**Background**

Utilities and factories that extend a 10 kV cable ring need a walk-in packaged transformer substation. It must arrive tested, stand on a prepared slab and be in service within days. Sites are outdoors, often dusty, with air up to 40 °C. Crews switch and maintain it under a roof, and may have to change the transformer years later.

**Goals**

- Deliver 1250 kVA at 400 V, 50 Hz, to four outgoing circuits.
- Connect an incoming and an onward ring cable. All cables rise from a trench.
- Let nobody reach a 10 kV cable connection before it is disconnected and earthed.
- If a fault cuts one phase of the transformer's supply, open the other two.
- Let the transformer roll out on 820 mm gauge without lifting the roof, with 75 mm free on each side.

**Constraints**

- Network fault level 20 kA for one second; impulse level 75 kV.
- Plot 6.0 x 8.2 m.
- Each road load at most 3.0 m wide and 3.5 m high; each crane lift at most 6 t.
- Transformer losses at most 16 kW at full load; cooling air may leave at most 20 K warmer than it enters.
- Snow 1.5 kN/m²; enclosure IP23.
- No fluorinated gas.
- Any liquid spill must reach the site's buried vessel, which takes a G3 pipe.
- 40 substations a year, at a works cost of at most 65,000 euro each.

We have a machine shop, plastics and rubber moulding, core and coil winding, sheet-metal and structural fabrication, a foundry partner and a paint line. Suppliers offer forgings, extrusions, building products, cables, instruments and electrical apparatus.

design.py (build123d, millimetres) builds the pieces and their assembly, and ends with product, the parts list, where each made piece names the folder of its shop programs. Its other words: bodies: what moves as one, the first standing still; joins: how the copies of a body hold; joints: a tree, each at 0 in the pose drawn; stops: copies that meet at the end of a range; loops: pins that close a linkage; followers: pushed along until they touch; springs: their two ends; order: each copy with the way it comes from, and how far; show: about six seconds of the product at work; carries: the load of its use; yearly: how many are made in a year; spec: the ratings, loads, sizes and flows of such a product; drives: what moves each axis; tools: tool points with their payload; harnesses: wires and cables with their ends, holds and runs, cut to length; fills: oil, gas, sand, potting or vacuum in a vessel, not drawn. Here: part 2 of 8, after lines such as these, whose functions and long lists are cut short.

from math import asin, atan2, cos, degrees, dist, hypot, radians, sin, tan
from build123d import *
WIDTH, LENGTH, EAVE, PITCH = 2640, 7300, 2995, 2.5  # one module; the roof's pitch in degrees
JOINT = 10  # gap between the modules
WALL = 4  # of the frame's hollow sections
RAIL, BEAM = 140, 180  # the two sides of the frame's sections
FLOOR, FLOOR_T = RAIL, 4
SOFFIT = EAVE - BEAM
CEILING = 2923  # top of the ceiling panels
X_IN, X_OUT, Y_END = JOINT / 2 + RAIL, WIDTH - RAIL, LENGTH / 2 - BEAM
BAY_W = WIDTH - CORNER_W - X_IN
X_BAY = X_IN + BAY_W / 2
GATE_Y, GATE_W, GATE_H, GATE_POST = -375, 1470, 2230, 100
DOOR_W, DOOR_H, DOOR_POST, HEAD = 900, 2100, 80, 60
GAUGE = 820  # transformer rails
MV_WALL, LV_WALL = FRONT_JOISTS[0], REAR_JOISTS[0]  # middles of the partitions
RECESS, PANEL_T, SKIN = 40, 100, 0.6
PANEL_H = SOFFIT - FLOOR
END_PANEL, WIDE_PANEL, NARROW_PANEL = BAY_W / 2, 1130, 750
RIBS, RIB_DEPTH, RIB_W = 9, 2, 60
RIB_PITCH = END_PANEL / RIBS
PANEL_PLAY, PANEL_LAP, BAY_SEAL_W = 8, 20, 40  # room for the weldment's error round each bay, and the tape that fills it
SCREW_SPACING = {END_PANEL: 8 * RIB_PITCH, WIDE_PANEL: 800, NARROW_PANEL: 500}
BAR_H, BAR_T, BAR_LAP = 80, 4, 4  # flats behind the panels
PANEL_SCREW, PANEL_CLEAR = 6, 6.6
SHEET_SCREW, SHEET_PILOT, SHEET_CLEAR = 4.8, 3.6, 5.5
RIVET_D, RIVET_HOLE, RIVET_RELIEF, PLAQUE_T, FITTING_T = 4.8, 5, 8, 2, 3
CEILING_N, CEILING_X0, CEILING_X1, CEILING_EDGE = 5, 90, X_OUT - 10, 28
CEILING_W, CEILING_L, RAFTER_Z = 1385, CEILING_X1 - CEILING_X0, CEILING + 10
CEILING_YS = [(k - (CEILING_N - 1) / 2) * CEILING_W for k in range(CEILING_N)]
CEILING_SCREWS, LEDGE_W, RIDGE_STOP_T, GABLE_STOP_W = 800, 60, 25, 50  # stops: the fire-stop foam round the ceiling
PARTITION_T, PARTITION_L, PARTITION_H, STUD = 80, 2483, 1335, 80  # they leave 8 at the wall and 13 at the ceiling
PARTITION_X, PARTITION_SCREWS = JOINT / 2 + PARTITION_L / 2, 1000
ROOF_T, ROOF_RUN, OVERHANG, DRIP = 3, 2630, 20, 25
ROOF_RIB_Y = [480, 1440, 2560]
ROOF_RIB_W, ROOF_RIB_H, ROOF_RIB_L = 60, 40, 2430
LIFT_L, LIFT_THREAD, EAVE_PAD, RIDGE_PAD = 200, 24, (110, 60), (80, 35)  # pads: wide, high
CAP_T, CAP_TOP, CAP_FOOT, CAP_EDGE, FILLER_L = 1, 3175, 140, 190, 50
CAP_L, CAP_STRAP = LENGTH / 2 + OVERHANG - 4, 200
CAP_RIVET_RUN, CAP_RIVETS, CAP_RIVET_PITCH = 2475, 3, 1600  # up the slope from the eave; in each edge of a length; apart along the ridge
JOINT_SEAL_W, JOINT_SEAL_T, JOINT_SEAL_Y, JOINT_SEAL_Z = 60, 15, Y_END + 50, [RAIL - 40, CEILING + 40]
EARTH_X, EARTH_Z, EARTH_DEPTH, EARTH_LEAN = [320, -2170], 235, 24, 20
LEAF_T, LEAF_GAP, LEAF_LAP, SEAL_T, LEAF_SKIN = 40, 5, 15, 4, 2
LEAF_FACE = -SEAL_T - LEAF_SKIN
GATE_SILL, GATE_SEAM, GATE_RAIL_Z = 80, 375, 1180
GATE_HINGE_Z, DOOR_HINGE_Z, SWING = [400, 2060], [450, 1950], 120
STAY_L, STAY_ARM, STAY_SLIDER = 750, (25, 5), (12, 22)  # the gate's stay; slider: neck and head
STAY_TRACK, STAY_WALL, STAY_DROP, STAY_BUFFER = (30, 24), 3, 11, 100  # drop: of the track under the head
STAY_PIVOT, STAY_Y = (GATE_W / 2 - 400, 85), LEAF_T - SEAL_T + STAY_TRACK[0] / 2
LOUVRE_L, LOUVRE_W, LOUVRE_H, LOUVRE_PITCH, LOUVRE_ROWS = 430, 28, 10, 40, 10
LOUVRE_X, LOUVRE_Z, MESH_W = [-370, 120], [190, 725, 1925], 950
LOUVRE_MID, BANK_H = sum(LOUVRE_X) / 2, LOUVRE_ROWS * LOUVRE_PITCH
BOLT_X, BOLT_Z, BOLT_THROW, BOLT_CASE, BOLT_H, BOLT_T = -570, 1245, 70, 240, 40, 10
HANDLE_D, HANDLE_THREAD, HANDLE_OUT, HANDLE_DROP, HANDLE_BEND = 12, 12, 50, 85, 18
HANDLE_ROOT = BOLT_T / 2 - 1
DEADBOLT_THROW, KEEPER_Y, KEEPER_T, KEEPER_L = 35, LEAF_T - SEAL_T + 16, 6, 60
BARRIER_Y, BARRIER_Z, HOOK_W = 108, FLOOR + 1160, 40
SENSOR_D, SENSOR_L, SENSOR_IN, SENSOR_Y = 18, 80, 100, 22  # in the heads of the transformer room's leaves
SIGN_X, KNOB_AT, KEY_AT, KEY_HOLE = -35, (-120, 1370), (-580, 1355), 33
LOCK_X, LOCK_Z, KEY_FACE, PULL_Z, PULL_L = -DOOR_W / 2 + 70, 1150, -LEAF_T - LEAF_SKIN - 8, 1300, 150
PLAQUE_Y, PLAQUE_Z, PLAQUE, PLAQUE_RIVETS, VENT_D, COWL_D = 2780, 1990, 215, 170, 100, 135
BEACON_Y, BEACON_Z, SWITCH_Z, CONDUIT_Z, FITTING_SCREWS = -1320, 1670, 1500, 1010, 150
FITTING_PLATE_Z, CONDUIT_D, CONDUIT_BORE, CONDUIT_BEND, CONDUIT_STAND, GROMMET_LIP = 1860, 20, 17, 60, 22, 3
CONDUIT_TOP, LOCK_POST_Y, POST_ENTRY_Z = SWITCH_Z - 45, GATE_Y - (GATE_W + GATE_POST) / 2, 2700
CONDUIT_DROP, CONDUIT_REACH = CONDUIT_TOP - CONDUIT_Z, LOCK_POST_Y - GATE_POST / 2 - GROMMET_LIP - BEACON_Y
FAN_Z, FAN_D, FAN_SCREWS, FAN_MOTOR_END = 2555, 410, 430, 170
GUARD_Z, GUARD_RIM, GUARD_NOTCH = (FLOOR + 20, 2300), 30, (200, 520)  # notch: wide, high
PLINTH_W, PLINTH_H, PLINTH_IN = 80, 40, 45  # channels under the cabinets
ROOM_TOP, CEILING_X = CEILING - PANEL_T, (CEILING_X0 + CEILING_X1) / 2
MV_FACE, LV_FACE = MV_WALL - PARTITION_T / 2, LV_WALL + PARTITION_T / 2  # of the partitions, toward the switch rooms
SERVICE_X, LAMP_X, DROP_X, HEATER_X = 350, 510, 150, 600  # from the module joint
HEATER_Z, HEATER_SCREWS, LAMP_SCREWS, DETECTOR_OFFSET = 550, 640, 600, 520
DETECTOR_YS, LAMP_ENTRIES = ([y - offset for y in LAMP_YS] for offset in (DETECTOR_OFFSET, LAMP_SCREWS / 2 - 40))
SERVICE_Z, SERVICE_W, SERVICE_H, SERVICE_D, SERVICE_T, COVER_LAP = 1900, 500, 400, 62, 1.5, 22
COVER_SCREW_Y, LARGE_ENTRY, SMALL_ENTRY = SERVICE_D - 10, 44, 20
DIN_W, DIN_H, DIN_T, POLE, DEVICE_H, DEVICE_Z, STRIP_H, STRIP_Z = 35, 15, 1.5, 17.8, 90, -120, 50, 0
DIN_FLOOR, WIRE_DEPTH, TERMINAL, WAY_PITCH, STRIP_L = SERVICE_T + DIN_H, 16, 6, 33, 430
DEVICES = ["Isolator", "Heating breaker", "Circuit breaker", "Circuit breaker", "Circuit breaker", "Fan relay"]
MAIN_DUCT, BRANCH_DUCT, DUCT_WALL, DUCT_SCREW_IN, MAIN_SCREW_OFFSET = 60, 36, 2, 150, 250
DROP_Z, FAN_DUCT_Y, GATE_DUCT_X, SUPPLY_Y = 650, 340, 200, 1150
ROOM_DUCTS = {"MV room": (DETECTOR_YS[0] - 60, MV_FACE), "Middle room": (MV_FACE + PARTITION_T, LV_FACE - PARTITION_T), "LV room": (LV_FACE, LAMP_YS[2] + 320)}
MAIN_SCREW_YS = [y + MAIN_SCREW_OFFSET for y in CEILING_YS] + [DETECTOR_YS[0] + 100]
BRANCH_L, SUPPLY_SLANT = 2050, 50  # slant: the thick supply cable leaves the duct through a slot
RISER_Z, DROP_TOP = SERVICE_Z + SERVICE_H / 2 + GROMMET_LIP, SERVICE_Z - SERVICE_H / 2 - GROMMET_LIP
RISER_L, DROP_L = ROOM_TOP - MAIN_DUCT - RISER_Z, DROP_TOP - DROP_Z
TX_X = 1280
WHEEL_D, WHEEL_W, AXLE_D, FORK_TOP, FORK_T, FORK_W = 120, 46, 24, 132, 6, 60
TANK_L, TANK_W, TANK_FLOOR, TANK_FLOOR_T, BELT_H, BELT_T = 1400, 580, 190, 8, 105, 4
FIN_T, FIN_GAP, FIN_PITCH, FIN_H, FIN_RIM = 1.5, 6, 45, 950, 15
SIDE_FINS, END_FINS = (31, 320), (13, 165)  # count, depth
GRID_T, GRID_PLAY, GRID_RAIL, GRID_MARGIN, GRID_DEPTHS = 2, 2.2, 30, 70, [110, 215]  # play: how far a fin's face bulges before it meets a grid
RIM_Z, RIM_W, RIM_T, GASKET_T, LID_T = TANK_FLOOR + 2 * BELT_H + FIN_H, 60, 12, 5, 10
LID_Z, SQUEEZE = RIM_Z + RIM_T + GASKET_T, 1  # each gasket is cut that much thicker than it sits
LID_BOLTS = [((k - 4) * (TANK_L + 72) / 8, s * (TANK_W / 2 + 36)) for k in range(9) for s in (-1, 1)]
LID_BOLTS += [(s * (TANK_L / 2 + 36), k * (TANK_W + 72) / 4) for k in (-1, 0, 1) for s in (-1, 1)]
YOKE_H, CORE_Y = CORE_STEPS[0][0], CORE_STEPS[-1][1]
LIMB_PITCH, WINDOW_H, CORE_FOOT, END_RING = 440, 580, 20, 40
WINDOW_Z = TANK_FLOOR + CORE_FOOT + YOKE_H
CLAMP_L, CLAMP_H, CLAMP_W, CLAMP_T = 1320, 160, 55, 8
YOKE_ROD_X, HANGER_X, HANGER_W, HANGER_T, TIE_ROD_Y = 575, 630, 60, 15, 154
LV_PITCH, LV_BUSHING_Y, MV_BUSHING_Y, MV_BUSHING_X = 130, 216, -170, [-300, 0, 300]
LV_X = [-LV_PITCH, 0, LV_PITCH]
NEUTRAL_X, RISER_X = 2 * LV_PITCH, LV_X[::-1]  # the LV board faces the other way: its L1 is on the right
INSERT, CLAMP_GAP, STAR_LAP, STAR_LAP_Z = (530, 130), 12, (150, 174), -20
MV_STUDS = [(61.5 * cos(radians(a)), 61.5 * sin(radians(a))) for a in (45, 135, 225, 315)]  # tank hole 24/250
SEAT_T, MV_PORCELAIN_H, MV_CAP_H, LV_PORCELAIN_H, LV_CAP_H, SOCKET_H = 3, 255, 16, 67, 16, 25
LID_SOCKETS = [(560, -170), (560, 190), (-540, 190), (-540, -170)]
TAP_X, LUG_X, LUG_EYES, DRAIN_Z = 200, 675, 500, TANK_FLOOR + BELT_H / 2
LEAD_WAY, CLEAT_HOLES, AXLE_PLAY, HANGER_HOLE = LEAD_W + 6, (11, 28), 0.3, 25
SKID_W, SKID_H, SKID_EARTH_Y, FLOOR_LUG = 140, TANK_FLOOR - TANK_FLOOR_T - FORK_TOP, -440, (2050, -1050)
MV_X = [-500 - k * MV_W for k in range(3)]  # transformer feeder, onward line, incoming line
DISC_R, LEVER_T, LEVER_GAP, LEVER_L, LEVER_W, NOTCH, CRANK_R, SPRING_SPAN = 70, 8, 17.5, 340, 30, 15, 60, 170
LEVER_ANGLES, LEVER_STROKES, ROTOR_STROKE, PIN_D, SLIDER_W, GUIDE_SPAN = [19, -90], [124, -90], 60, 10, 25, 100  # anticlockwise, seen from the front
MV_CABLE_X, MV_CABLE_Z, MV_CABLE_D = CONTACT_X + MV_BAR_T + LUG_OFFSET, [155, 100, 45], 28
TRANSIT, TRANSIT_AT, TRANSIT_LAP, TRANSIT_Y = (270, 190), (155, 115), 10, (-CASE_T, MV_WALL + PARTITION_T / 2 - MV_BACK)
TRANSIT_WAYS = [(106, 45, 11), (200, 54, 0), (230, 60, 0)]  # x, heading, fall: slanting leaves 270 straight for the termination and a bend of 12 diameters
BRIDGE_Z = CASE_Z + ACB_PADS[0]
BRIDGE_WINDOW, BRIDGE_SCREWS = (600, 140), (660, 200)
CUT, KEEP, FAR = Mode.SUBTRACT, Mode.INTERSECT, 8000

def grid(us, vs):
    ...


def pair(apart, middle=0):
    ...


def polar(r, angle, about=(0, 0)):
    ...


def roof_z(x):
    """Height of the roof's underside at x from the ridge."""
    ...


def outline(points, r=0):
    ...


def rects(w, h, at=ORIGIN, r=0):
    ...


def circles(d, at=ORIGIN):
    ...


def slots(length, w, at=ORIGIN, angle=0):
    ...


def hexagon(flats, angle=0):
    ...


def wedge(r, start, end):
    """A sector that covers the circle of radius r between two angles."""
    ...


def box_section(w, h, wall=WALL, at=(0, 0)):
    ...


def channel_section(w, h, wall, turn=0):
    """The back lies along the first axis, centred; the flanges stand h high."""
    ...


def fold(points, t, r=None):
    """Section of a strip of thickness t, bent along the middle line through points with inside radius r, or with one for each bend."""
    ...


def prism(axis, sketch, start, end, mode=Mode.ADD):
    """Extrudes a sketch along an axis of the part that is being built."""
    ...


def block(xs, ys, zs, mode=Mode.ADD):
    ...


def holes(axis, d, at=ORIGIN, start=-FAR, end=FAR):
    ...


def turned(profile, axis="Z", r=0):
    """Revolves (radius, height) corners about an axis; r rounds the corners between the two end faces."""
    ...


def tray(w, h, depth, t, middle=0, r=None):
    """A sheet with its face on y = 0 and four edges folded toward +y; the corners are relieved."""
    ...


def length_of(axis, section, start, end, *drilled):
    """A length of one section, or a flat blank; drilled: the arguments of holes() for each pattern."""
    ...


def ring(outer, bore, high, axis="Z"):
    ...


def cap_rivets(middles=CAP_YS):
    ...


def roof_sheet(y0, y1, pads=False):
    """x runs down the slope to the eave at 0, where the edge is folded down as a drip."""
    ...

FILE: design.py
def make_right_lifting_sheet():
    return roof_sheet(-ROOF_RIB_Y[2], -ROOF_RIB_Y[1], pads=True)


def make_left_lifting_sheet():
    return roof_sheet(ROOF_RIB_Y[1], ROOF_RIB_Y[2], pads=True)


def make_left_verge_sheet():
    return roof_sheet(ROOF_RIB_Y[2], LENGTH / 2 + OVERHANG)


def make_right_verge_sheet():
    return roof_sheet(-LENGTH / 2 - OVERHANG, -ROOF_RIB_Y[2])


def make_verge_tube():
    return length_of("X", box_section(OVERHANG, OVERHANG, 1.5), -ROOF_RUN, OVERHANG - 2 * ROOF_T - 1)


def make_roof_rib():
    return length_of("X", box_section(ROOF_RIB_W, ROOF_RIB_H, 2), -ROOF_RIB_L, 0)


def lifting_pad(w, h):
    """Tapped for a swivel lifting eye of 4 t; the roof sheet is seal-welded to it all round."""
    return length_of("Z", rects(w, LIFT_L), 0, h, ("Z", LIFT_THREAD))


def make_eave_lifting_pad():
    return lifting_pad(*EAVE_PAD)


def make_ridge_lifting_pad():
    return lifting_pad(*RIDGE_PAD)


def roof_place(side=1):
    """On the roof's underside at the middle of the eave, x down the slope."""
    return Rot(0, 0, 90 - 90 * side) * Pos(WIDTH, 0, EAVE) * Rot(0, PITCH, 0)


def cap_line():
    lift = (ROOF_T + CAP_T / 2) / cos(radians(PITCH))
    half = [(x, roof_z(x) + lift - CAP_TOP) for x in (CAP_EDGE, CAP_FOOT)] + [(CAP_FOOT - 25, -28)]
    return [*half, (0, 0), *((-x, z) for x, z in reversed(half))]


def make_ridge_cap():
    """Its edges are bedded in sealant."""
    with BuildPart() as p:
        prism("Y", fold(cap_line(), CAP_T, 3), *pair(CAP_L))
        with Locations(*(Pos(0, y, -CAP_TOP) * roof_place(s) * Pos(-CAP_RIVET_RUN, 0) for s, y in grid((-1, 1), cap_rivets([0])))):
            Cylinder(RIVET_HOLE / 2, 20, mode=CUT)
    return p.part


def make_ridge_strap():
    """Bedded in sealant over the joint between the two lengths of the cap"""
    line = [Vector(p) for p in reversed(cap_line())]
    ups = [Vector(0, 0, 1).cross(b - a).normalized() for a, b in zip(line, line[1:])]
    over = [p + (m + n) * CAP_T / (1 + m.dot(n)) for p, m, n in zip(line, [ups[0], *ups], [*ups, ups[-1]])]
    return length_of("Y", fold(over, CAP_T, [2, 4, 4, 4, 2]), *pair(CAP_STRAP))


def make_ridge_filler():
    """Shuts an end of the cap."""
    roof = [(x, roof_z(abs(x)) + ROOF_T / cos(radians(PITCH)) - CAP_TOP) for x in (2 - CAP_FOOT, 0, CAP_FOOT - 2)]
    with BuildPart() as p:
        prism("Y", outline([*cap_line()[2:-2], *roof]), *pair(FILLER_L))
        prism("Y", fold(cap_line(), CAP_T, 3), *pair(FILLER_L), CUT)
    return p.part


def make_blind_rivet(grip):
    with BuildPart() as p:
        turned([(0, 1.5), (3, 1.5), (4.75, 0), (RIVET_D / 2, 0), (RIVET_D / 2, -grip), (3.6, -grip), (3.6, -grip - 2), (2, -grip - 5), (0, -grip - 5)])
    return p.part


def make_joint_seal():
    """Runs round the open side of a module; the tie bolts squeeze it to the width of the joint"""
    x = [(JOINT - JOINT_SEAL_T) / 2]
    with BuildPart() as p:
        prism("Z", rects(JOINT_SEAL_T, JOINT_SEAL_W, grid(x, pair(2 * JOINT_SEAL_Y))), 0, roof_z(X_IN))
        prism("Y", rects(JOINT_SEAL_T, JOINT_SEAL_W, grid(x, JOINT_SEAL_Z)), -JOINT_SEAL_Y, JOINT_SEAL_Y)
    return p.part


def partition_screw_z():
    return [z + (row + 0.5) * PARTITION_H for row in (0, 1) for z in pair(PARTITION_SCREWS)[row:]]


def make_ridge_prop():
    return length_of("Z", box_section(STUD, STUD), 0, CEILING - FLOOR, ("Y", PANEL_SCREW, grid([0], partition_screw_z()), -STUD, 0))


def make_partition_stud():
    return length_of("Z", box_section(STUD, STUD, 3), 0, ROOM_TOP - BAR_T - FLOOR, ("Y", PANEL_SCREW, grid([0], partition_screw_z()), -STUD, 0))


def make_gate_post():
    return length_of("Z", box_section(GATE_POST, RAIL), 0, PANEL_H)


def make_lock_post():
    """The cable of the light switch runs down inside it."""
    with BuildPart() as p:
        add(make_gate_post())
        holes("X", CONDUIT_BORE, [(RECESS - CONDUIT_STAND - RAIL / 2, CONDUIT_Z - FLOOR)], end=0)
        holes("Y", SMALL_ENTRY, [(0, POST_ENTRY_Z - FLOOR)], start=0)
    return p.part


def make_door_post():
    return length_of("Z", box_section(DOOR_POST, RAIL), 0, PANEL_H)


def sensor_head(w, *drilled):
    """Tapped for the proximity switch that senses the shut leaf."""
    return length_of("X", box_section(RAIL, HEAD), *pair(w), ("Z", SENSOR_D, [(SENSOR_IN - w / 2, SENSOR_Y - RAIL / 2)]), *drilled)


def make_gate_head():
    """Tapped underneath for the pivot of the stay."""
    x, y = STAY_PIVOT
    return sensor_head(GATE_W, ("Z", 8, [(x, y - RAIL / 2)], -HEAD, 0))


def make_sensor_head():
    return sensor_head(DOOR_W)


def make_door_head():
    return length_of("X", box_section(RAIL, HEAD), *pair(DOOR_W))


def transom(w, h):
    """The sheet from the top of a leaf to the eave; z = 0 is the top of the opening."""
    block(pair(w + 2 * LEAF_LAP), (-LEAF_SKIN, 0), (LEAF_LAP + 10, EAVE - 20 - FLOOR - h))


def make_gate_transom():
    with BuildPart() as p:
        transom(GATE_W, GATE_H)
    return p.part


def make_door_transom():
    with BuildPart() as p:
        transom(DOOR_W, DOOR_H)
    return p.part


def make_fan_transom():
    with BuildPart() as p:
        transom(DOOR_W, DOOR_H)
        holes("Y", FAN_D + 6, [(0, FAN_Z - FLOOR - DOOR_H)])
        holes("Y", SHEET_PILOT, grid(pair(FAN_SCREWS), pair(FAN_SCREWS, FAN_Z - FLOOR - DOOR_H)))
    return p.part


def make_transom_panel():
    """The gap round it is foamed"""
    return length_of("Z", rects(DOOR_W - 2 * PANEL_PLAY, PANEL_T, [(0, PANEL_T / 2)]), HEAD + PANEL_PLAY, PANEL_H - DOOR_H - PANEL_PLAY)


def run_screws(widths):
    return [x for w, middle in panel_run(widths) for x in pair(SCREW_SPACING[w], middle)]


def panel_bar(widths):
    """The flat that a run of panels is screwed to."""
    return length_of("X", rects(BAR_T, BAR_H, [(BAR_T / 2, 0)]), *pair(sum(widths) - 20), ("Y", PANEL_SCREW, grid(run_screws(widths), [0])))


def panel_run(widths):
    """Each panel's width and middle, from the middle of the run."""
    return [(w, sum(widths[:k]) + (w - sum(widths)) / 2) for k, w in enumerate(widths)]


def make_end_panel_bar():
    return panel_bar([END_PANEL] * 2)


def make_front_panel_bar():
    return panel_bar([WIDE_PANEL] * 2)


def make_rear_panel_bar():
    return panel_bar([NARROW_PANEL, WIDE_PANEL, WIDE_PANEL])


def make_short_panel_bar():
    return panel_bar([NARROW_PANEL, WIDE_PANEL])


# ---------------------------------------------------------------- sandwich panels
def wall_screws(w):
    """From the middle of a wall panel."""
    reach = (PANEL_H - BAR_H) / 2
    return grid(pair(SCREW_SPACING[w]), [-reach, reach + (0 if w == END_PANEL else BAR_LAP)])


def ceiling_panel_screws():
    """Along the inner edge, into the ridge beam."""
    return grid([CEILING_L / 2 - CEILING_EDGE], pair(CEILING_SCREWS))


def partition_screws(row):
    """The foot of an upper panel (1) is held behind the lap of the lower one (0)."""
    return grid(pair(PARTITION_L - STUD), pair(PARTITION_SCREWS)[row:])


def rib_xs():
    return [(k - (RIBS - 1) / 2) * RIB_PITCH for k in range(RIBS)]


def beacon_pilots():
    return grid(pair(FITTING_SCREWS, BEACON_Y + Y_END - 1.5 * WIDE_PANEL), [z - FLOOR - PANEL_H / 2 for z in (FITTING_PLATE_Z, BEACON_Z, SWITCH_Z)])


def make_wall_panel(w, end=0, pilots=(), vents=()):
    """Roll-formed skins on a wool core, drawn as one. The edges lap on a butyl bead; at a bay's left (-1) or right (1) end the edge is trimmed."""
    half, step, seam = w / 2, PANEL_T / 2, 1
    ribs = [(x + dx, y) for x in rib_xs() for dx, y in ((-RIB_W / 2 - RIB_DEPTH, 0), (-RIB_W / 2, RIB_DEPTH), (RIB_W / 2, RIB_DEPTH), (RIB_W / 2 + RIB_DEPTH, 0))]
    left, right = (grid([s * (half - PANEL_PLAY)], (0, PANEL_T)) if s == end else
                   [(s * (half - seam), 0), (s * half, seam), (s * half, step), *grid([s * half + PANEL_LAP], (step, PANEL_T))] for s in (-1, 1))
    section = outline([*reversed(left), *ribs * (w == END_PANEL), *right])
    return length_of("Z", section, *pair(PANEL_H - 2 * PANEL_PLAY), ("Y", PANEL_CLEAR, wall_screws(w)), ("Y", VENT_D + 2, vents),
                     ("Y", RIVET_HOLE, pilots, 0, SKIN), ("Y", RIVET_RELIEF, pilots, SKIN, 20))


def make_plaque_panel(end):
    x, z = end * (PLAQUE_Y + WIDE_PANEL / 2 - Y_END), PLAQUE_Z - FLOOR - PANEL_H / 2
    return make_wall_panel(WIDE_PANEL, end, grid([x], pair(PLAQUE_RIVETS, z)), [(x, z)])


def make_bay_seal(w):
    """Swells between the frame and the panels of a bay w wide, all round"""
    with BuildPart() as p:
        prism("Y", rects(w, PANEL_H), 0, BAY_SEAL_W)
        prism("Y", rects(w - 3 * PANEL_PLAY, PANEL_H - 3 * PANEL_PLAY), 0, BAY_SEAL_W, CUT)
    return p.part


def make_fire_stop():
    """Gunned on site, in one run: round both partitions, along the ceiling's joint, and between the ceiling's ends and the gables"""
    edge, top, end, ledge = JOINT / 2 + PARTITION_L, FLOOR + 2 * PARTITION_H, CEILING_N * CEILING_W / 2, ROOM_TOP - BAR_T
    with BuildPart() as p:
        block(pair(2 * CEILING_X0), pair(2 * end), (CEILING - RIDGE_STOP_T, CEILING))
        for y, inward in PARTITIONS:
            ys = pair(PARTITION_T, y)
            block(pair(2 * X_OUT), ys, (FLOOR, ROOM_TOP))
            block(pair(2 * CEILING_X0), ys, (ROOM_TOP, CEILING))
            block(pair(JOINT), ys, (JOINT_SEAL_Z[0] + JOINT_SEAL_W / 2, FLOOR))
            for s in (-1, 1):
                block((s * JOINT / 2, s * edge), ys, (FLOOR, top), CUT)
                block((s * (X_OUT - LEDGE_W), s * X_OUT), ys, (ledge, ROOM_TOP), CUT)
            prism("Y", rects(2 * BAR_T, BAR_H, grid(pair(2 * X_OUT), (FLOOR + BAR_H / 2, SOFFIT + BAR_LAP - BAR_H / 2))), *ys, CUT)
            block(pair(MAIN_DUCT - 2 * DUCT_WALL, -SERVICE_X), ys, (top, ROOM_TOP - DUCT_WALL), CUT)
            prism("Z", rects(STUD, STUD, grid(pair(2 * STUD_X[0]), [y + inward * (PARTITION_T + STUD) / 2])), ROOM_TOP, CEILING, CUT)
        for s in (-1, 1):
            block(pair(2 * X_OUT), (s * end, s * Y_END), (ROOM_TOP, CEILING))
            prism("Z", rects(JOINT, JOINT_SEAL_Y - JOINT_SEAL_W / 2 - Y_END, [(0, s * (JOINT_SEAL_Y - JOINT_SEAL_W / 2 + Y_END) / 2)]), ROOM_TOP, CEILING)
            prism("Z", rects(BAY_W, GABLE_STOP_W, grid(pair(2 * X_BAY), [s * (Y_END + GABLE_STOP_W / 2)])), SOFFIT + WALL, CEILING)
    return p.part


def fire_panel(w, h, t, screws, pilots, opening=None):
    """Ceilings and partitions are certified fire-rated panels, cut and drilled to size"""
    with BuildPart() as p:
        prism("Y", rects(w, h), 0, t)
        holes("Y", PANEL_CLEAR, screws)
        holes("Y", SHEET_PILOT, pilots)
        if opening:
            prism("Y", opening, 0, t, CUT)
    return p.part


def make_ceiling_panel(pilots=()):
    return fire_panel(CEILING_L, CEILING_W, PANEL_T, ceiling_panel_screws(), pilots)


def make_partition_panel(row, pilots=(), opening=None):
    """The lower panel (0) laps over the foot of the upper one (1)."""
    seam = (0.5 - row) * PARTITION_H
    with BuildPart() as p:
        add(fire_panel(PARTITION_L, PARTITION_H, PARTITION_T, partition_screws(row), pilots, opening))
        block(pair(PARTITION_L), (0, PARTITION_T / 2), (seam, seam + PANEL_LAP), CUT if row else Mode.ADD)
    return p.part


def duct_screws(length, start):
    return pair(length - 2 * DUCT_SCREW_IN, start + length / 2)


def lamp_pilots():
    return grid([CEILING_X - LAMP_X], pair(LAMP_SCREWS) + pair(FITTING_SCREWS, DETECTOR_OFFSET))


def main_duct_pilots(k):
    return [(CEILING_X - SERVICE_X, CEILING_YS[k] - y) for y in MAIN_SCREW_YS if abs(y - CEILING_YS[k]) < CEILING_W / 2]


def fan_duct_pilots():
    return [(CEILING_X - x, -FAN_DUCT_Y) for x in duct_screws(BRANCH_L, SERVICE_X + MAIN_DUCT / 2)]


def gate_duct_pilots():
    return [(CEILING_X - x, LOCK_POST_Y - CEILING_YS[1]) for x in duct_screws(BRANCH_L, GATE_DUCT_X)]


def on_partition(row, places):
    """From the module joint and the ground to the middle of a lower (0) or upper (1) panel."""
    return [(x - PARTITION_X, z - FLOOR - (row + 0.5) * PARTITION_H) for x, z in places]


def heater_screws():
    return grid(pair(HEATER_SCREWS, HEATER_X), [HEATER_Z])


def heater_pilots():
    return on_partition(0, [*heater_screws(), (DROP_X, DROP_Z + DUCT_SCREW_IN)])


def drop_pilots():
    return on_partition(1, [(DROP_X, duct_screws(BRANCH_L, DROP_Z)[1])])


def service_screws(x=0, z=0):
    return grid(pair(SERVICE_W - 40, x), pair(SERVICE_H - 50, z))


def service_pilots():
    return on_partition(1, [*service_screws(SERVICE_X, SERVICE_Z), *grid([SERVICE_X], duct_screws(RISER_L, RISER_Z)), (DROP_X, DROP_TOP - DUCT_SCREW_IN)])


def duct_opening(hand):
    """For the cables of the main duct; it is packed with fire-stop wool."""
    bore = MAIN_DUCT - 2 * DUCT_WALL
    return rects(bore, bore, [(hand * (PARTITION_X - SERVICE_X), ROOM_TOP - MAIN_DUCT / 2 - FLOOR - 1.5 * PARTITION_H)])


def bridge_opening():
    return rects(*BRIDGE_WINDOW, [(PARTITION_X - TX_X - LV_PITCH / 2, BRIDGE_Z - FLOOR - PARTITION_H / 2)], 10)


def transit_section(lap=0, x=0, z=0):
    """One opening for the three phases, so that no steel closes round a single core."""
    return rects(TRANSIT[0] + 2 * lap, TRANSIT[1] + 2 * lap, [(TRANSIT_AT[0] + x, TRANSIT_AT[1] + z)], 20 + lap)


def cable_opening():
    return transit_section(TRANSIT_LAP, MV_X[0] + PARTITION_X, PLINTH_H - PARTITION_H / 2)


def transit_way(k):
    """Where a phase crosses the middle of the transit, and its heading, in the feeder cubicle."""
    x, heading, fall = TRANSIT_WAYS[k]
    return Vector(x, sum(TRANSIT_Y) / 2, MV_CABLE_Z[k] + fall / 2), Vector(*polar(cos(radians(fall)), heading), -sin(radians(fall)))


def make_cable_transit():
    """Fills the partition's opening, lies on the cubicle's back and grips the three cables"""
    with BuildPart() as p:
        prism("Y", transit_section(TRANSIT_LAP), *TRANSIT_Y)
        with Locations(*(facing(*transit_way(k)) for k in range(3))):
            Cylinder(MV_CABLE_D / 2, TRANSIT[0], mode=CUT)
    return p.part


def bridge_pilots():
    middle = bridge_opening().center()
    return grid(pair(BRIDGE_SCREWS[0], middle.X), pair(BRIDGE_SCREWS[1], middle.Y))


# ---------------------------------------------------------------- gate and doors (x along the wall, y inward)
def make_gate_stile():
    return length_of("Z", box_section(LEAF_T, LEAF_T, 2), *pair(GATE_H - 2 * LEAF_GAP - 2 * LEAF_T))


def make_gate_rail():
    return length_of("X", box_section(LEAF_T, LEAF_T, 2), *pair(GATE_W - 2 * LEAF_GAP))


def make_gate_lock_rail():
    return length_of("X", box_section(LEAF_T, LEAF_T, 2), LEAF_GAP + LEAF_T - GATE_W / 2, GATE_SEAM - LEAF_T / 2)


def louvre_hood():
    """Stands on y = 0 and is open downward at z = 0."""
    a, b = LOUVRE_L / 2, LOUVRE_L / 2 - LOUVRE_H
    with BuildPart() as p:
        prism("Z", outline([(-a, 0), (-b, -LOUVRE_H), (b, -LOUVRE_H), (a, 0)]), 0, LOUVRE_W)
        prism("X", outline([(0, 0), (0, LOUVRE_W), (-LOUVRE_H, 0)]), -a, a, KEEP)
    return p.part


def make_louvre_sheet():
    hood = louvre_hood()
    at = grid(LOUVRE_X, [z + k * LOUVRE_PITCH for z in LOUVRE_Z for k in range(LOUVRE_ROWS)])
    with BuildPart() as p:
        block((-GATE_W / 2 - LEAF_LAP, GATE_SEAM - 2), (0, LEAF_SKIN), (GATE_SILL, FLOOR + GATE_H + LEAF_LAP))
        for y, mode in ((0, Mode.ADD), (LEAF_SKIN, CUT)):
            with Locations(*((x, y, z) for x, z in at)):
                add(hood, mode=mode)
        holes("Y", KEY_HOLE, [KEY_AT])
    return p.part


def make_gate_sheet():
    with BuildPart() as p:
        block((GATE_SEAM + 2, GATE_W / 2 + LEAF_LAP), (0, LEAF_SKIN), (GATE_SILL, FLOOR + GATE_H + LEAF_LAP))
    return p.part


def drip_strip(length):
    return length_of("X", fold([(-0.75, 24), (-0.75, 10), (-20, 0)], 1.5), *pair(length))


def make_louvre_visor():
    return drip_strip(LOUVRE_X[1] - LOUVRE_X[0] + LOUVRE_L + 40)


def make_gate_drip():
    return drip_strip(GATE_W)


def make_louvre_mesh(banks):
    """Backs the banks of louvres that begin at these heights; drawn as a coarse grid"""
    rows = [z + dz for z in banks for dz in range(10, BANK_H - 10, 12)]
    with BuildPart() as p:
        block(pair(MESH_W, LOUVRE_MID), (0, 1), (banks[0] - 4, banks[-1] + BANK_H - 4))
        prism("Y", rects(LOUVRE_L, 10, grid(LOUVRE_X, rows)), 0, 1, CUT)
    return p.part


def leaf_seal(w, h):
    """Lies on the flat of the frame, round the opening."""
    with BuildPart() as p:
        prism("Y", rects(w + 2 * LEAF_LAP, h + 2 * LEAF_LAP), -SEAL_T, 0)
        prism("Y", rects(w, h), -SEAL_T, 0, CUT)
    return p.part


def make_gate_seal():
    return leaf_seal(GATE_W, GATE_H)


def make_door_seal():
    return leaf_seal(DOOR_W, DOOR_H)


def make_hinge_pin(r, stand, lift=0):
    """The fixed half of a weld-on lift-off hinge, its axis stand off the frame; the dog on its shoulder limits the swing, with the leaf raised by lift too."""
    with BuildPart() as p:
        prism("Z", circles(2 * r), 0, r + lift)
        prism("Z", wedge(r, -60, 30), 0, r + lift, KEEP)
        prism("Z", circles(2 * r), -5 * r, 0)
        prism("Z", circles(r), 0, 3.5 * r + 2 * lift)
        block((-r, r), (0, stand), (-5 * r, 0))
    return p.part


def make_hinge_socket(r, lift=0, swing=SWING):
    with BuildPart() as p:
        prism("Z", circles(2 * r), 0, 5 * r + 2 * lift)
        block((-6 * r, 0), (r / 2, r), (1.5 * r + lift, 5 * r + 2 * lift))
        prism("Z", wedge(r, -60 - swing, 30), 0, r + lift + 0.5, CUT)
        holes("Z", r + 0.2, start=0, end=4 * r + 2 * lift)
    return p.part


def stay_slider(swing=0):
    """Where the stay's slider stands along the gate when that is open by swing degrees."""
    axis = Vector(hinge_axis(GATE_W))
    pivot = axis + (Vector(STAY_PIVOT) - axis).rotate(Axis.Z, -swing)
    return pivot.X - (STAY_L**2 - (pivot.Y - STAY_Y) ** 2) ** 0.5


def make_stay_track():
    """x = 0 is the slider of the shut gate. The far end houses the spring buffer and the hold-open catch"""
    (w, h), neck, play = STAY_TRACK, STAY_SLIDER[0], 0.4
    travel = stay_slider(SWING) - stay_slider()
    with BuildPart() as p:
        block((-w, travel + STAY_BUFFER), pair(w), (-h, 0))
        block((STAY_WALL - w, travel + w), pair(w - 2 * STAY_WALL), (STAY_WALL - h, -STAY_WALL), CUT)
        prism("Z", slots(travel + neck, neck + play, [((travel - neck - play) / 2, 0)]), -STAY_WALL, 0, CUT)
    return p.part


def make_stay_arm():
    """z = 0 is the underside of the gate head, at the pivot"""
    (w, t), (neck, head), low, end = STAY_ARM, STAY_SLIDER, -LEVER_T - 0.5, [(STAY_L, 0)]
    with BuildPart() as p:
        prism("Z", slots(STAY_L, w, [(STAY_L / 2, 0)]), low, low + t)
        prism("Z", circles(w), low, low + LEVER_T)
        prism("Z", circles(neck, end), -STAY_DROP - 2 * STAY_WALL, low)
        prism("Z", circles(head, end), 2 * STAY_WALL - STAY_DROP - STAY_TRACK[1], -STAY_DROP - 2 * STAY_WALL)
        holes("Z", PIN_D + 0.1)
    return p.part


def hat_section(inside, high, t, ends):
    """A strap on y = 0 that bridges a room inside wide and high; ends: where its two feet end."""
    foot, top, half = -t / 2, -high - t / 2, (inside + t) / 2
    return fold([(foot, ends[0]), (foot, -half), (top, -half), (top, half), (foot, half), (foot, ends[1])], t)


def make_bolt_case():
    """Guides the gate bolt; the ends of its slot stop the handle."""
    with BuildPart() as p:
        prism("X", hat_section(BOLT_H + 3, BOLT_T + 0.5, 1.5, pair(140)), *pair(BOLT_CASE))
        prism("Y", slots(BOLT_THROW - 0.6, HANDLE_D + 0.6, [(BOLT_CASE / 2 - 20 - BOLT_THROW / 2, 0)]), -FAR, 0, CUT)
    return p.part


def make_gate_bolt():
    """x = 0 at its handle."""
    with BuildPart() as p:
        block((-255, 60), pair(BOLT_T), pair(BOLT_H))
        chamfer(p.edges().filter_by(Axis.Y).group_by(Axis.X)[0], 6)
        holes("Y", HANDLE_D)  # tapped for the handle
    return p.part


def make_bolt_handle():
    with BuildPart() as p:
        with BuildLine(Plane.YZ):
            FilletPolyline((HANDLE_ROOT, 0), (-HANDLE_OUT, 0), (-HANDLE_OUT, -HANDLE_DROP), radius=HANDLE_BEND)
        with BuildSketch(Plane.XZ.offset(-HANDLE_ROOT)):
            Circle(HANDLE_D / 2)
        sweep()
    return p.part


def make_bolt_keeper():
    return length_of("X", hat_section(BOLT_H + 8, BOLT_T + 1 - LEAF_FACE, 3, (-190, 60)), *pair(40))

def make_gate_knob():
    with BuildPart() as p:
        turned([(0, 0), (10, 0), (10, -20), (28, -26), (28, -38), (18, -44), (0, -44)], "Y", 3)
    return p.part


def deadbolt_section(play=0):
    return rects(12 + play, 40 + play, [(KEEPER_Y + KEEPER_T + 6.5, 0)])


def make_gate_lock():
    """Its key cylinder stands through the sheet."""
    with BuildPart() as p:
        prism("Y", rects(150, 100, [(-25, 0)], 6), -SEAL_T, KEEPER_Y + 24)
        turned([(0, 0), (16, 0), (16, LEAF_FACE - 5), (13, LEAF_FACE - 8), (0, LEAF_FACE - 8)], "Y")
        block(pair(2.5), (LEAF_FACE - 8, LEAF_FACE), pair(10), CUT)
        prism("X", deadbolt_section(0.4), -100, DEADBOLT_THROW, CUT)
    return p.part


def make_deadbolt():
    return length_of("X", deadbolt_section(), LEAF_GAP + DEADBOLT_THROW - GATE_W / 2 - KEY_AT[0], DEADBOLT_THROW)


def make_barrier_hook():
    return length_of("X", fold([(-20, 32), (-20, -1.5), (20, -1.5), (20, 32)], 3), *pair(HOOK_W))


def make_barrier():
    """Keeps whoever opens the gate away from the transformer; it lifts out of its hooks"""
    return length_of("X", rects(30, 80, [(0, 40)]), *pair(GATE_W - 2 * LEAF_GAP))


def make_door_sensor():
    with BuildPart() as p:
        turned([(0, 0), (SENSOR_D / 2, 0), (SENSOR_D / 2, SENSOR_L - 8), (5, SENSOR_L), (0, SENSOR_L)])
        prism("Z", hexagon(24), HEAD, HEAD + 5)
    return p.part


def make_sign(w, h):
    return length_of("Y", rects(w, h, r=5), -1, 0)


def make_name_plate():
    return make_sign(500, 132)


def make_rating_plate():
    return make_sign(265, 225)


def make_caution_plate():
    return make_sign(220, 170)


def make_warning_triangle():
    with BuildPart() as p:
        prism("Y", outline([(-105, 0), (105, 0), (0, 135)]), -1, 0)
        fillet(p.edges().filter_by(Axis.Y), 5)
    return p.part


def make_door_sheet():
    return length_of("Y", rects(DOOR_W + 2 * LEAF_LAP, DOOR_H + 2 * LEAF_LAP), 0, LEAF_SKIN, ("Y", KEY_HOLE, [lock_place()]))


def lock_place():
    return LOCK_X, LOCK_Z - FLOOR - DOOR_H / 2


def make_door_pan():
    """Seen from the room"""
    x, z = lock_place()
    with BuildPart() as p:
        tray(DOOR_W - 2 * LEAF_GAP, DOOR_H - 2 * LEAF_GAP, LEAF_T, 1.5, r=3)
        holes("Y", KEY_HOLE, [(-x, z)])
        holes("Y", SHEET_PILOT, grid([-x], pair(130, z)))
    return p.part


def make_door_wool():
    return length_of("Y", rects(DOOR_W - 20, DOOR_H - 20), 0, LEAF_T - 1.5, ("Y", 160, [lock_place()]))


def make_door_lock():
    """Its key cylinder stands through the leaf: from outside only the key draws the latch"""
    with BuildPart() as p:
        prism("Y", rects(60, 150, r=6), 0, 3)
        prism("Y", rects(60, 100, r=6), 3, 22)
        turned([(0, 0), (16, 0), (16, KEY_FACE + 3), (13, KEY_FACE), (0, KEY_FACE)], "Y")
        holes("Y", 16.2)
        holes("Y", SHEET_CLEAR, grid([0], pair(130)))
    return p.part


def make_door_latch():
    """The cylinder's plug, the tongue, and the inside lever, which needs no key"""
    with BuildPart() as p:
        prism("Y", circles(16), KEY_FACE, 60)
        prism("Y", rects(2.5, 10), KEY_FACE, KEY_FACE + 28, CUT)
        block((-60, 15), (22, 28), pair(24))
        prism("X", circles(18, [(60, 0)]), -10, 120)
    return p.part


def make_door_handle():
    """A fixed pull"""
    low, high = pair(PULL_L)
    return length_of("X", fold([(-2, low - 30), (-2, low), (-48, low), (-48, high), (-2, high), (-2, high + 30)], 4, 8), *pair(25))


def make_door_keeper():
    """Its mitred ends lead the tongue in, and draw the leaf onto its seal"""
    foot, top = (KEEPER_L + KEEPER_T) / 2, (KEEPER_L - KEEPER_T) / 2
    return length_of("X", outline([(0, -foot), (KEEPER_T, -top), (KEEPER_T, top), (0, foot)]), 0, 30)


# ---------------------------------------------------------------- fittings
def make_plaque():
    """The flange of a switch room's vent."""
    return length_of("Y", rects(PLAQUE, PLAQUE, r=4), -PLAQUE_T, 0, ("Y", VENT_D + 0.6), ("Y", RIVET_HOLE, grid([0], pair(PLAQUE_RIVETS))))


def make_wall_vent():
    """A sleeve through the wall, with a round cowl on three stays."""
    r, cowl = VENT_D / 2, COWL_D / 2
    with BuildPart() as p:
        turned([(r - 2, PANEL_T + 5), (r, PANEL_T + 5), (r, 0), (cowl, 0), (cowl, -3), (r - 2, -3)], "Y")
        turned([(0, -22), (r - 10, -22), (cowl, -13), (cowl, -16), (r - 10, -25), (0, -25)], "Y")
        prism("Y", circles(8, [polar(r + 6, 90 + 120 * k) for k in range(3)]), -18.2, -2)
    return p.part


def make_fitting_plate():
    """Carries the beacon and the light switch."""
    blank = rects(FITTING_SCREWS + 40, FITTING_PLATE_Z - SWITCH_Z + 90, [(0, (FITTING_PLATE_Z + SWITCH_Z - 50) / 2)], 4)
    return length_of("Y", blank, -PLAQUE_T, 0, ("Y", RIVET_HOLE, grid(pair(FITTING_SCREWS), (FITTING_PLATE_Z, BEACON_Z, SWITCH_Z))))


def make_earth_lug():
    """A square pad, on a stem that leans behind the strap."""
    bolt = EARTH_Z - FLOOR
    stem = outline([*grid(pair(40, -bolt * tan(radians(EARTH_LEAN))), [0]), *grid(pair(-40), [bolt])])
    return length_of("Y", rects(80, 90, [(0, bolt + 10)], 4) + stem, 0, 12, ("Y", 12, [(0, bolt)]))


def make_earth_strap():
    """Strip 40 x 5, cranked over the sill; the site's earth loop is welded to its end."""
    line = [(-2.5, 22), (-2.5, -35), (-EARTH_DEPTH - 16, -80), (-EARTH_DEPTH - 16, -235)]
    return length_of("X", fold(line, 5, 6), *pair(40), ("Y", 13.5))


def fitting_base(h, apart=FITTING_SCREWS):
    """The foot of a bought fitting, with two fixing holes."""
    prism("Y", rects(apart + 20, h, r=8), -FITTING_T, 0)
    holes("Y", SHEET_CLEAR, grid(pair(apart), [0]))


def make_alarm_beacon():
    with BuildPart() as p:
        fitting_base(24)
        turned([(0, 0), (64, 0), (64, -30), (52, -34), (48, -75), (26, -95), (0, -95)], "Y", 4)
    return p.part


def make_light_switch():
    with BuildPart() as p:
        fitting_base(40)
        prism("Y", rects(110, 130, r=10), -55, 0)
        prism("Y", rects(50, 60, r=4), -62, -55)
        holes("Z", CONDUIT_D + 0.2, [(0, PLAQUE_T - CONDUIT_STAND)], -65, CONDUIT_TOP - SWITCH_Z)
    return p.part


def make_switch_conduit():
    """From the light switch down and across to the gate post."""
    with BuildPart() as p:
        with BuildLine(Plane.XZ):
            FilletPolyline((0, 0), (0, -CONDUIT_DROP), (CONDUIT_REACH, -CONDUIT_DROP), radius=CONDUIT_BEND)
        with BuildSketch():
            Circle(CONDUIT_D / 2)
            Circle(CONDUIT_BORE / 2, mode=CUT)
        sweep()
    return p.part


def make_lamp():
    with BuildPart() as p:
        fitting_base(40, LAMP_SCREWS)
        prism("X", rects(70, 90, [(-35, 0)], 20), *pair(LAMP_SCREWS - 40))
    return p.part


def make_smoke_detector():
    with BuildPart() as p:
        fitting_base(24)
        turned([(0, 0), (52, 0), (52, -25), (32, -34), (28, -50), (0, -50)], "Y")
    return p.part


def make_heater():
    with BuildPart() as p:
        fitting_base(200, HEATER_SCREWS)
        prism("X", rects(90, 400, [(-45, 0)], 15), *pair(HEATER_SCREWS - 40))
        prism("Y", rects(520, 8, grid([0], range(100, 170, 16))), -90, -80, CUT)
    return p.part


def make_mesh_guard():
    """Fences the transformer off from the inspection door; the MV cables pass through the notch at its foot"""
    w, h = LV_WALL - MV_WALL - PARTITION_T - 2 * STUD, GUARD_Z[1] - GUARD_Z[0]
    (wide, high), field = GUARD_NOTCH, h / 2 - GUARD_RIM
    with BuildPart() as p:
        prism("X", rects(w, h), *pair(20))
        prism("X", rects(w - 2 * GUARD_RIM, 2 * field), -7, 10, CUT)
        prism("X", rects(22, field - 3, grid(range(-825, 826, 25), pair(field))), *pair(20), CUT)
        for rim, mode in ((GUARD_RIM, Mode.ADD), (0, CUT)):
            block(pair(20), (-w / 2, wide + rim - w / 2), (-h / 2, high + rim - h / 2), mode)
    return p.part


def make_fan_housing():
    """Plate fan with its weather louvre, two finger guards, motor and stays"""
    with BuildPart() as p:
        prism("Y", rects(FAN_SCREWS + 40, FAN_SCREWS + 40, r=10), -3, 0)
        prism("Y", circles(FAN_D), -40, 150)
        holes("Y", FAN_D - 4)
        for z in range(-175, 176, 50):
            reach = (((FAN_D - 2) / 2) ** 2 - z**2) ** 0.5
            prism("X", outline([(-38, z - 20), (-38, z - 18), (-6, z + 20), (-6, z + 18)]), -reach, reach)
        for y in (-4, 146):
            prism("Y", rects(2, FAN_D, grid(range(-195, 196, 10), [0])) & circles(FAN_D - 2), y, y + 2)
        prism("Y", circles(120), 80, FAN_MOTOR_END)
        block(pair(FAN_D - 2), (140, 148), pair(12))
        block(pair(12), (140, 148), pair(FAN_D - 2))
        holes("Y", 14.1, start=80, end=120)
        holes("Y", SHEET_CLEAR, grid(pair(FAN_SCREWS), pair(FAN_SCREWS)))
    return p.part


def make_fan_impeller():
    with BuildPart() as p:
        turned([(0, 25), (50, 25), (50, 78), (7, 78), (7, 120), (0, 120)], "Y")
        with Locations(*(Rot(0, 72 * k, 0) * Pos(115, 52, 0) * Rot(25, 0, 0) for k in range(5))):
            Box(160, 2, 56)
    return p.part


# ---------------------------------------------------------------- service box and trunking, all
def make_service_case():
    with BuildPart() as p:
        tray(SERVICE_W, SERVICE_H, SERVICE_D, SERVICE_T)
        holes("Y", SHEET_CLEAR, service_screws())
        holes("X", SHEET_PILOT, [(COVER_SCREW_Y, 0)])
        holes("Z", LARGE_ENTRY, [(0, MAIN_DUCT / 2)], start=0)
        holes("Z", SMALL_ENTRY, [(SERVICE_X - DROP_X, BRANCH_DUCT / 2)], end=0)
    return p.part


def make_service_cover():
    with BuildPart() as p:
        tray(SERVICE_W + 2 * SERVICE_T, SERVICE_H + 2 * SERVICE_T + 1, COVER_LAP, SERVICE_T)
        prism("Y", rects(len(DEVICES) * POLE + 1, 46, [(0, DEVICE_Z)]), 0, SERVICE_T, CUT)  # cover window 46 for modular devices
        prism("Z", rects(MAIN_DUCT + 4, 2 * COVER_LAP), SERVICE_H / 2 - 3, SERVICE_H, CUT)
        holes("X", SHEET_CLEAR, [(SERVICE_D + 2 * SERVICE_T - COVER_SCREW_Y, 0)])
    return p.part


def make_din_rail(length):  # DIN rail 35 x 15; y = 0 is the front of its lips
    lip, web, back = DIN_T / 2, (27 - DIN_T) / 2, DIN_H - DIN_T / 2
    return length_of("X", fold([(lip, -DIN_W / 2), (lip, -web), (back, -web), (back, web), (lip, web), (lip, DIN_W / 2)], DIN_T, 0.8), *pair(length))


def din_body(w, steps):
    """A unit on a DIN foot; steps: the corners of the upper half of its front."""
    half = [(0, DIN_W / 2 + 0.15), (DIN_T + 0.1, DIN_W / 2 + 0.15), (DIN_T + 0.1, DIN_W / 2 - 1), (5, DIN_W / 2 + 1), (5, steps[0][1]), *steps]
    prism("X", outline([*half, *((y, -z) for y, z in reversed(half))]), *pair(w))


def make_modular_device(toggle=True):
    with BuildPart() as p:
        din_body(POLE - 0.2, [(-44, DEVICE_H / 2), (-44, 22.5), (-62, 22.5)])
        holes("Y", 7, grid([0], pair(66)), end=-38)
        if toggle:
            prism("X", outline([(-62, -4), (-72, 7), (-70, 11), (-62, 8)]), *pair(12))
    return p.part


def make_terminal_strip():
    with BuildPart() as p:
        din_body(STRIP_L, [(-26, STRIP_H / 2), (-40, 14)])
        prism("Y", rects(STRIP_L - 10, 4, grid([0], (-9, 0, 9))), -40, -36, CUT)
    return p.part


def make_grommet(hole, t):
    r, lip = hole / 2, GROMMET_LIP
    with BuildPart() as p:
        turned([(r - lip, -lip), (r + lip, -lip), (r + lip, 0), (r, 0), (r, t), (r + 1.2, t), (r - 1, t + lip), (r - lip, t + lip)])
    return p.part


def trunking(size, ends, screws):
    """Along z, its back on y = 0. Base and lid are drawn as one, with a hole over each screw"""
    prism("Z", rects(size, size, [(0, -size / 2)]), *ends)
    prism("Z", rects(size - 2 * DUCT_WALL, size - 2 * DUCT_WALL, [(0, -size / 2)]), *ends, CUT)
    holes("Y", SHEET_CLEAR, grid([0], screws))
    holes("Y", 11, grid([0], screws), end=-DUCT_WALL)


def make_duct(size, length):
    with BuildPart() as p:
        trunking(size, pair(length), duct_screws(length, -length / 2))
    return p.part


def along_duct(span, ys):
    return [-y for y in ys if span[0] < y < span[1]]


def make_room_duct(room):
    """One room's length of the main duct under the ceiling; z runs to the front from the middle of the building."""
    span, outlet = ROOM_DUCTS[room], [-BRANCH_DUCT / 2]
    with BuildPart() as p:
        trunking(MAIN_DUCT, (-span[1], -span[0]), along_duct(span, MAIN_SCREW_YS))
        holes("X", 30, grid(outlet, along_duct(span, [*LAMP_ENTRIES, *DETECTOR_YS, FAN_DUCT_Y])), end=0)
        holes("X", 30, grid(outlet, along_duct(span, [LOCK_POST_Y, MV_FACE - BRANCH_DUCT / 2])), start=0)
        if span[0] == LV_FACE:
            prism("X", slots(SUPPLY_SLANT, 30, [(-MAIN_DUCT / 2, -SUPPLY_Y)], 90), 0, MAIN_DUCT, CUT)
            block(pair(MAIN_DUCT - 2 * DUCT_WALL), (-MAIN_DUCT, -DUCT_WALL), (-LV_FACE - MAIN_DUCT, -LV_FACE), CUT)
    return p.part


# ---------------------------------------------------------------- transformer: tank, all
def make_tank_floor():
    return length_of("Z", rects(TANK_L + 40, TANK_W + 40, r=10), -TANK_FLOOR_T, 0)


def make_skid():
    """Tapped for the tank's earth lead."""
    return length_of("Y", channel_section(SKID_W, SKID_H, 10), *pair(GAUGE + 120), ("X", 12, [(SKID_EARTH_Y, SKID_H / 2)], 0))


def make_wheel_fork():
    top, side = FORK_TOP - WHEEL_D / 2 - FORK_T / 2, (FORK_W - FORK_T) / 2
    return length_of("X", fold([(-side, -30), (-side, top), (side, top), (side, -30)], FORK_T, 8), *pair(80), ("Y", AXLE_D))


def make_wheel():
    with BuildPart() as p:
        prism("Y", circles(WHEEL_D), *pair(WHEEL_W))
        chamfer(p.edges().filter_by(GeomType.CIRCLE), 3)
        holes("Y", AXLE_D + AXLE_PLAY)
    return p.part


def make_axle():
    return length_of("Y", circles(AXLE_D), *pair(FORK_W + 10))


def make_tank_belt():
    """One side and one end of the plain course under or over the fins."""
    x, y = (TANK_L + BELT_T) / 2, (TANK_W + BELT_T) / 2
    return length_of("Z", fold([(-TANK_L / 2 - BELT_T, -y), (x, -y), (x, TANK_W / 2)], BELT_T), *pair(BELT_H))


def make_drain_belt():
    with BuildPart() as p:
        add(make_tank_belt())
        holes("X", 28)
    return p.part


def fin_xs(count):
    return [(k - (count - 1) / 2) * FIN_PITCH for k in range(count)]


def fin_wall(length, count, depth):
    """The hollow fins cool the oil and flex as it swells; the tank is filled under vacuum and sealed at 20 C, with the fins flat."""
    at = fin_xs(count)
    with BuildPart() as p:
        block(pair(length), (0, FIN_T), (0, FIN_H))
        prism("Z", rects(FIN_GAP + 2 * FIN_T, depth, grid(at, [FIN_T + depth / 2])), FIN_RIM, FIN_H - FIN_RIM)
        prism("Z", rects(FIN_GAP, depth, grid(at, [depth / 2])), FIN_RIM + FIN_T, FIN_H - FIN_RIM - FIN_T, CUT)
    return p.part


def make_side_fin_wall():
    return fin_wall(TANK_L + 2 * BELT_T, *SIDE_FINS)


def make_end_fin_wall():
    return fin_wall(TANK_W, *END_FINS)


def make_fin_grid():
    """Slid over the side fins and welded to their upper ends. It lets them swell by 55 litres, and holds them to 230 MPa when the relief valve opens."""
    count, high, m = SIDE_FINS[0], FIN_H - 2 * FIN_RIM, GRID_T / 2
    end = (count - 1) * FIN_PITCH / 2 + GRID_MARGIN
    with BuildPart() as p:
        prism("Z", fold([(-end, -GRID_RAIL), (-end, m), (end, m), (end, -GRID_RAIL)], GRID_T), *pair(high + 2 * GRID_RAIL))
        prism("Y", rects(FIN_GAP + 2 * (FIN_T + GRID_PLAY), high + 3, grid(fin_xs(count), [-1.5])), 0, GRID_T, CUT)
    return p.part


def tank_flange(t, bolt_hole):
    with BuildPart() as p:
        prism("Z", rects(TANK_L + 2 * RIM_W, TANK_W + 2 * RIM_W, r=20), 0, t)
        prism("Z", rects(TANK_L, TANK_W), 0, t, CUT)
        holes("Z", bolt_hole, LID_BOLTS)
    return p.part


def make_tank_rim():
    return tank_flange(RIM_T, 12)


def make_lid_gasket():
    return tank_flange(GASKET_T + SQUEEZE, 14)


def bushing_studs():
    return [(x + dx, MV_BUSHING_Y + dy) for x in MV_BUSHING_X for dx, dy in MV_STUDS]


def make_tank_lid():
    with BuildPart() as p:
        prism("Z", rects(TANK_L + 2 * RIM_W, TANK_W + 2 * RIM_W, r=20), 0, LID_T)
        holes("Z", 14, LID_BOLTS)
        prism("Z", rects(INSERT[0] + 0.2, INSERT[1] + 0.2, [(LV_PITCH / 2, LV_BUSHING_Y)], 20.1), 0, LID_T, CUT)
        holes("Z", 74, grid(MV_BUSHING_X, [MV_BUSHING_Y]))  # tank hole 24/250
        holes("Z", 10.1, bushing_studs())
        holes("Z", 27, LID_SOCKETS)
        holes("Z", 33, [(TAP_X, 0)])
    return p.part


def make_lid_insert():
    """Stainless, so that no magnetic steel closes round a single LV phase."""
    return length_of("Z", rects(*INSERT, [(LV_PITCH / 2, 0)], 20), 0, LID_T, ("Z", 70, grid([*LV_X, NEUTRAL_X], [0])))  # tank hole 1/2000


def make_tank_socket():
    return ring(45, 27, SOCKET_H)


def make_lid_lug():
    """A rib across the lid, between a core hanger and the end bolts, with an eye at each end."""
    eyes = grid(pair(LUG_EYES), [70])
    with BuildPart() as p:
        block(pair(15), pair(LUG_EYES + 110), (0, 70))
        prism("X", circles(110, eyes), *pair(15))
        holes("X", 50, eyes)
    return p.part


def upper_clamp_z():
    return WINDOW_Z + WINDOW_H + CLAMP_H / 2


def make_core_hanger():
    """A stirrup: hangs core and coils from the lid while they are lowered into the tank, and spaces the ends of the upper clamps."""
    leg, top = CORE_Y + 2 - HANGER_T / 2, LID_Z - upper_clamp_z() - HANGER_T / 2
    return length_of("X", fold([(-leg, -35), (-leg, top), (leg, top), (leg, -35)], HANGER_T, 25), *pair(HANGER_W), ("Y", 16))


def tank_fitting(profile, probe=0):
    """A bought fitting on an M27 x 2 stub; z = 0 is its shoulder."""
    turned([(0, -18), (13.5, -18), (13.5, 0), *profile, (0, profile[-1][1])])
    prism("Z", hexagon(36), 0, 12)
    if probe:
        prism("Z", circles(10), -probe, 0)
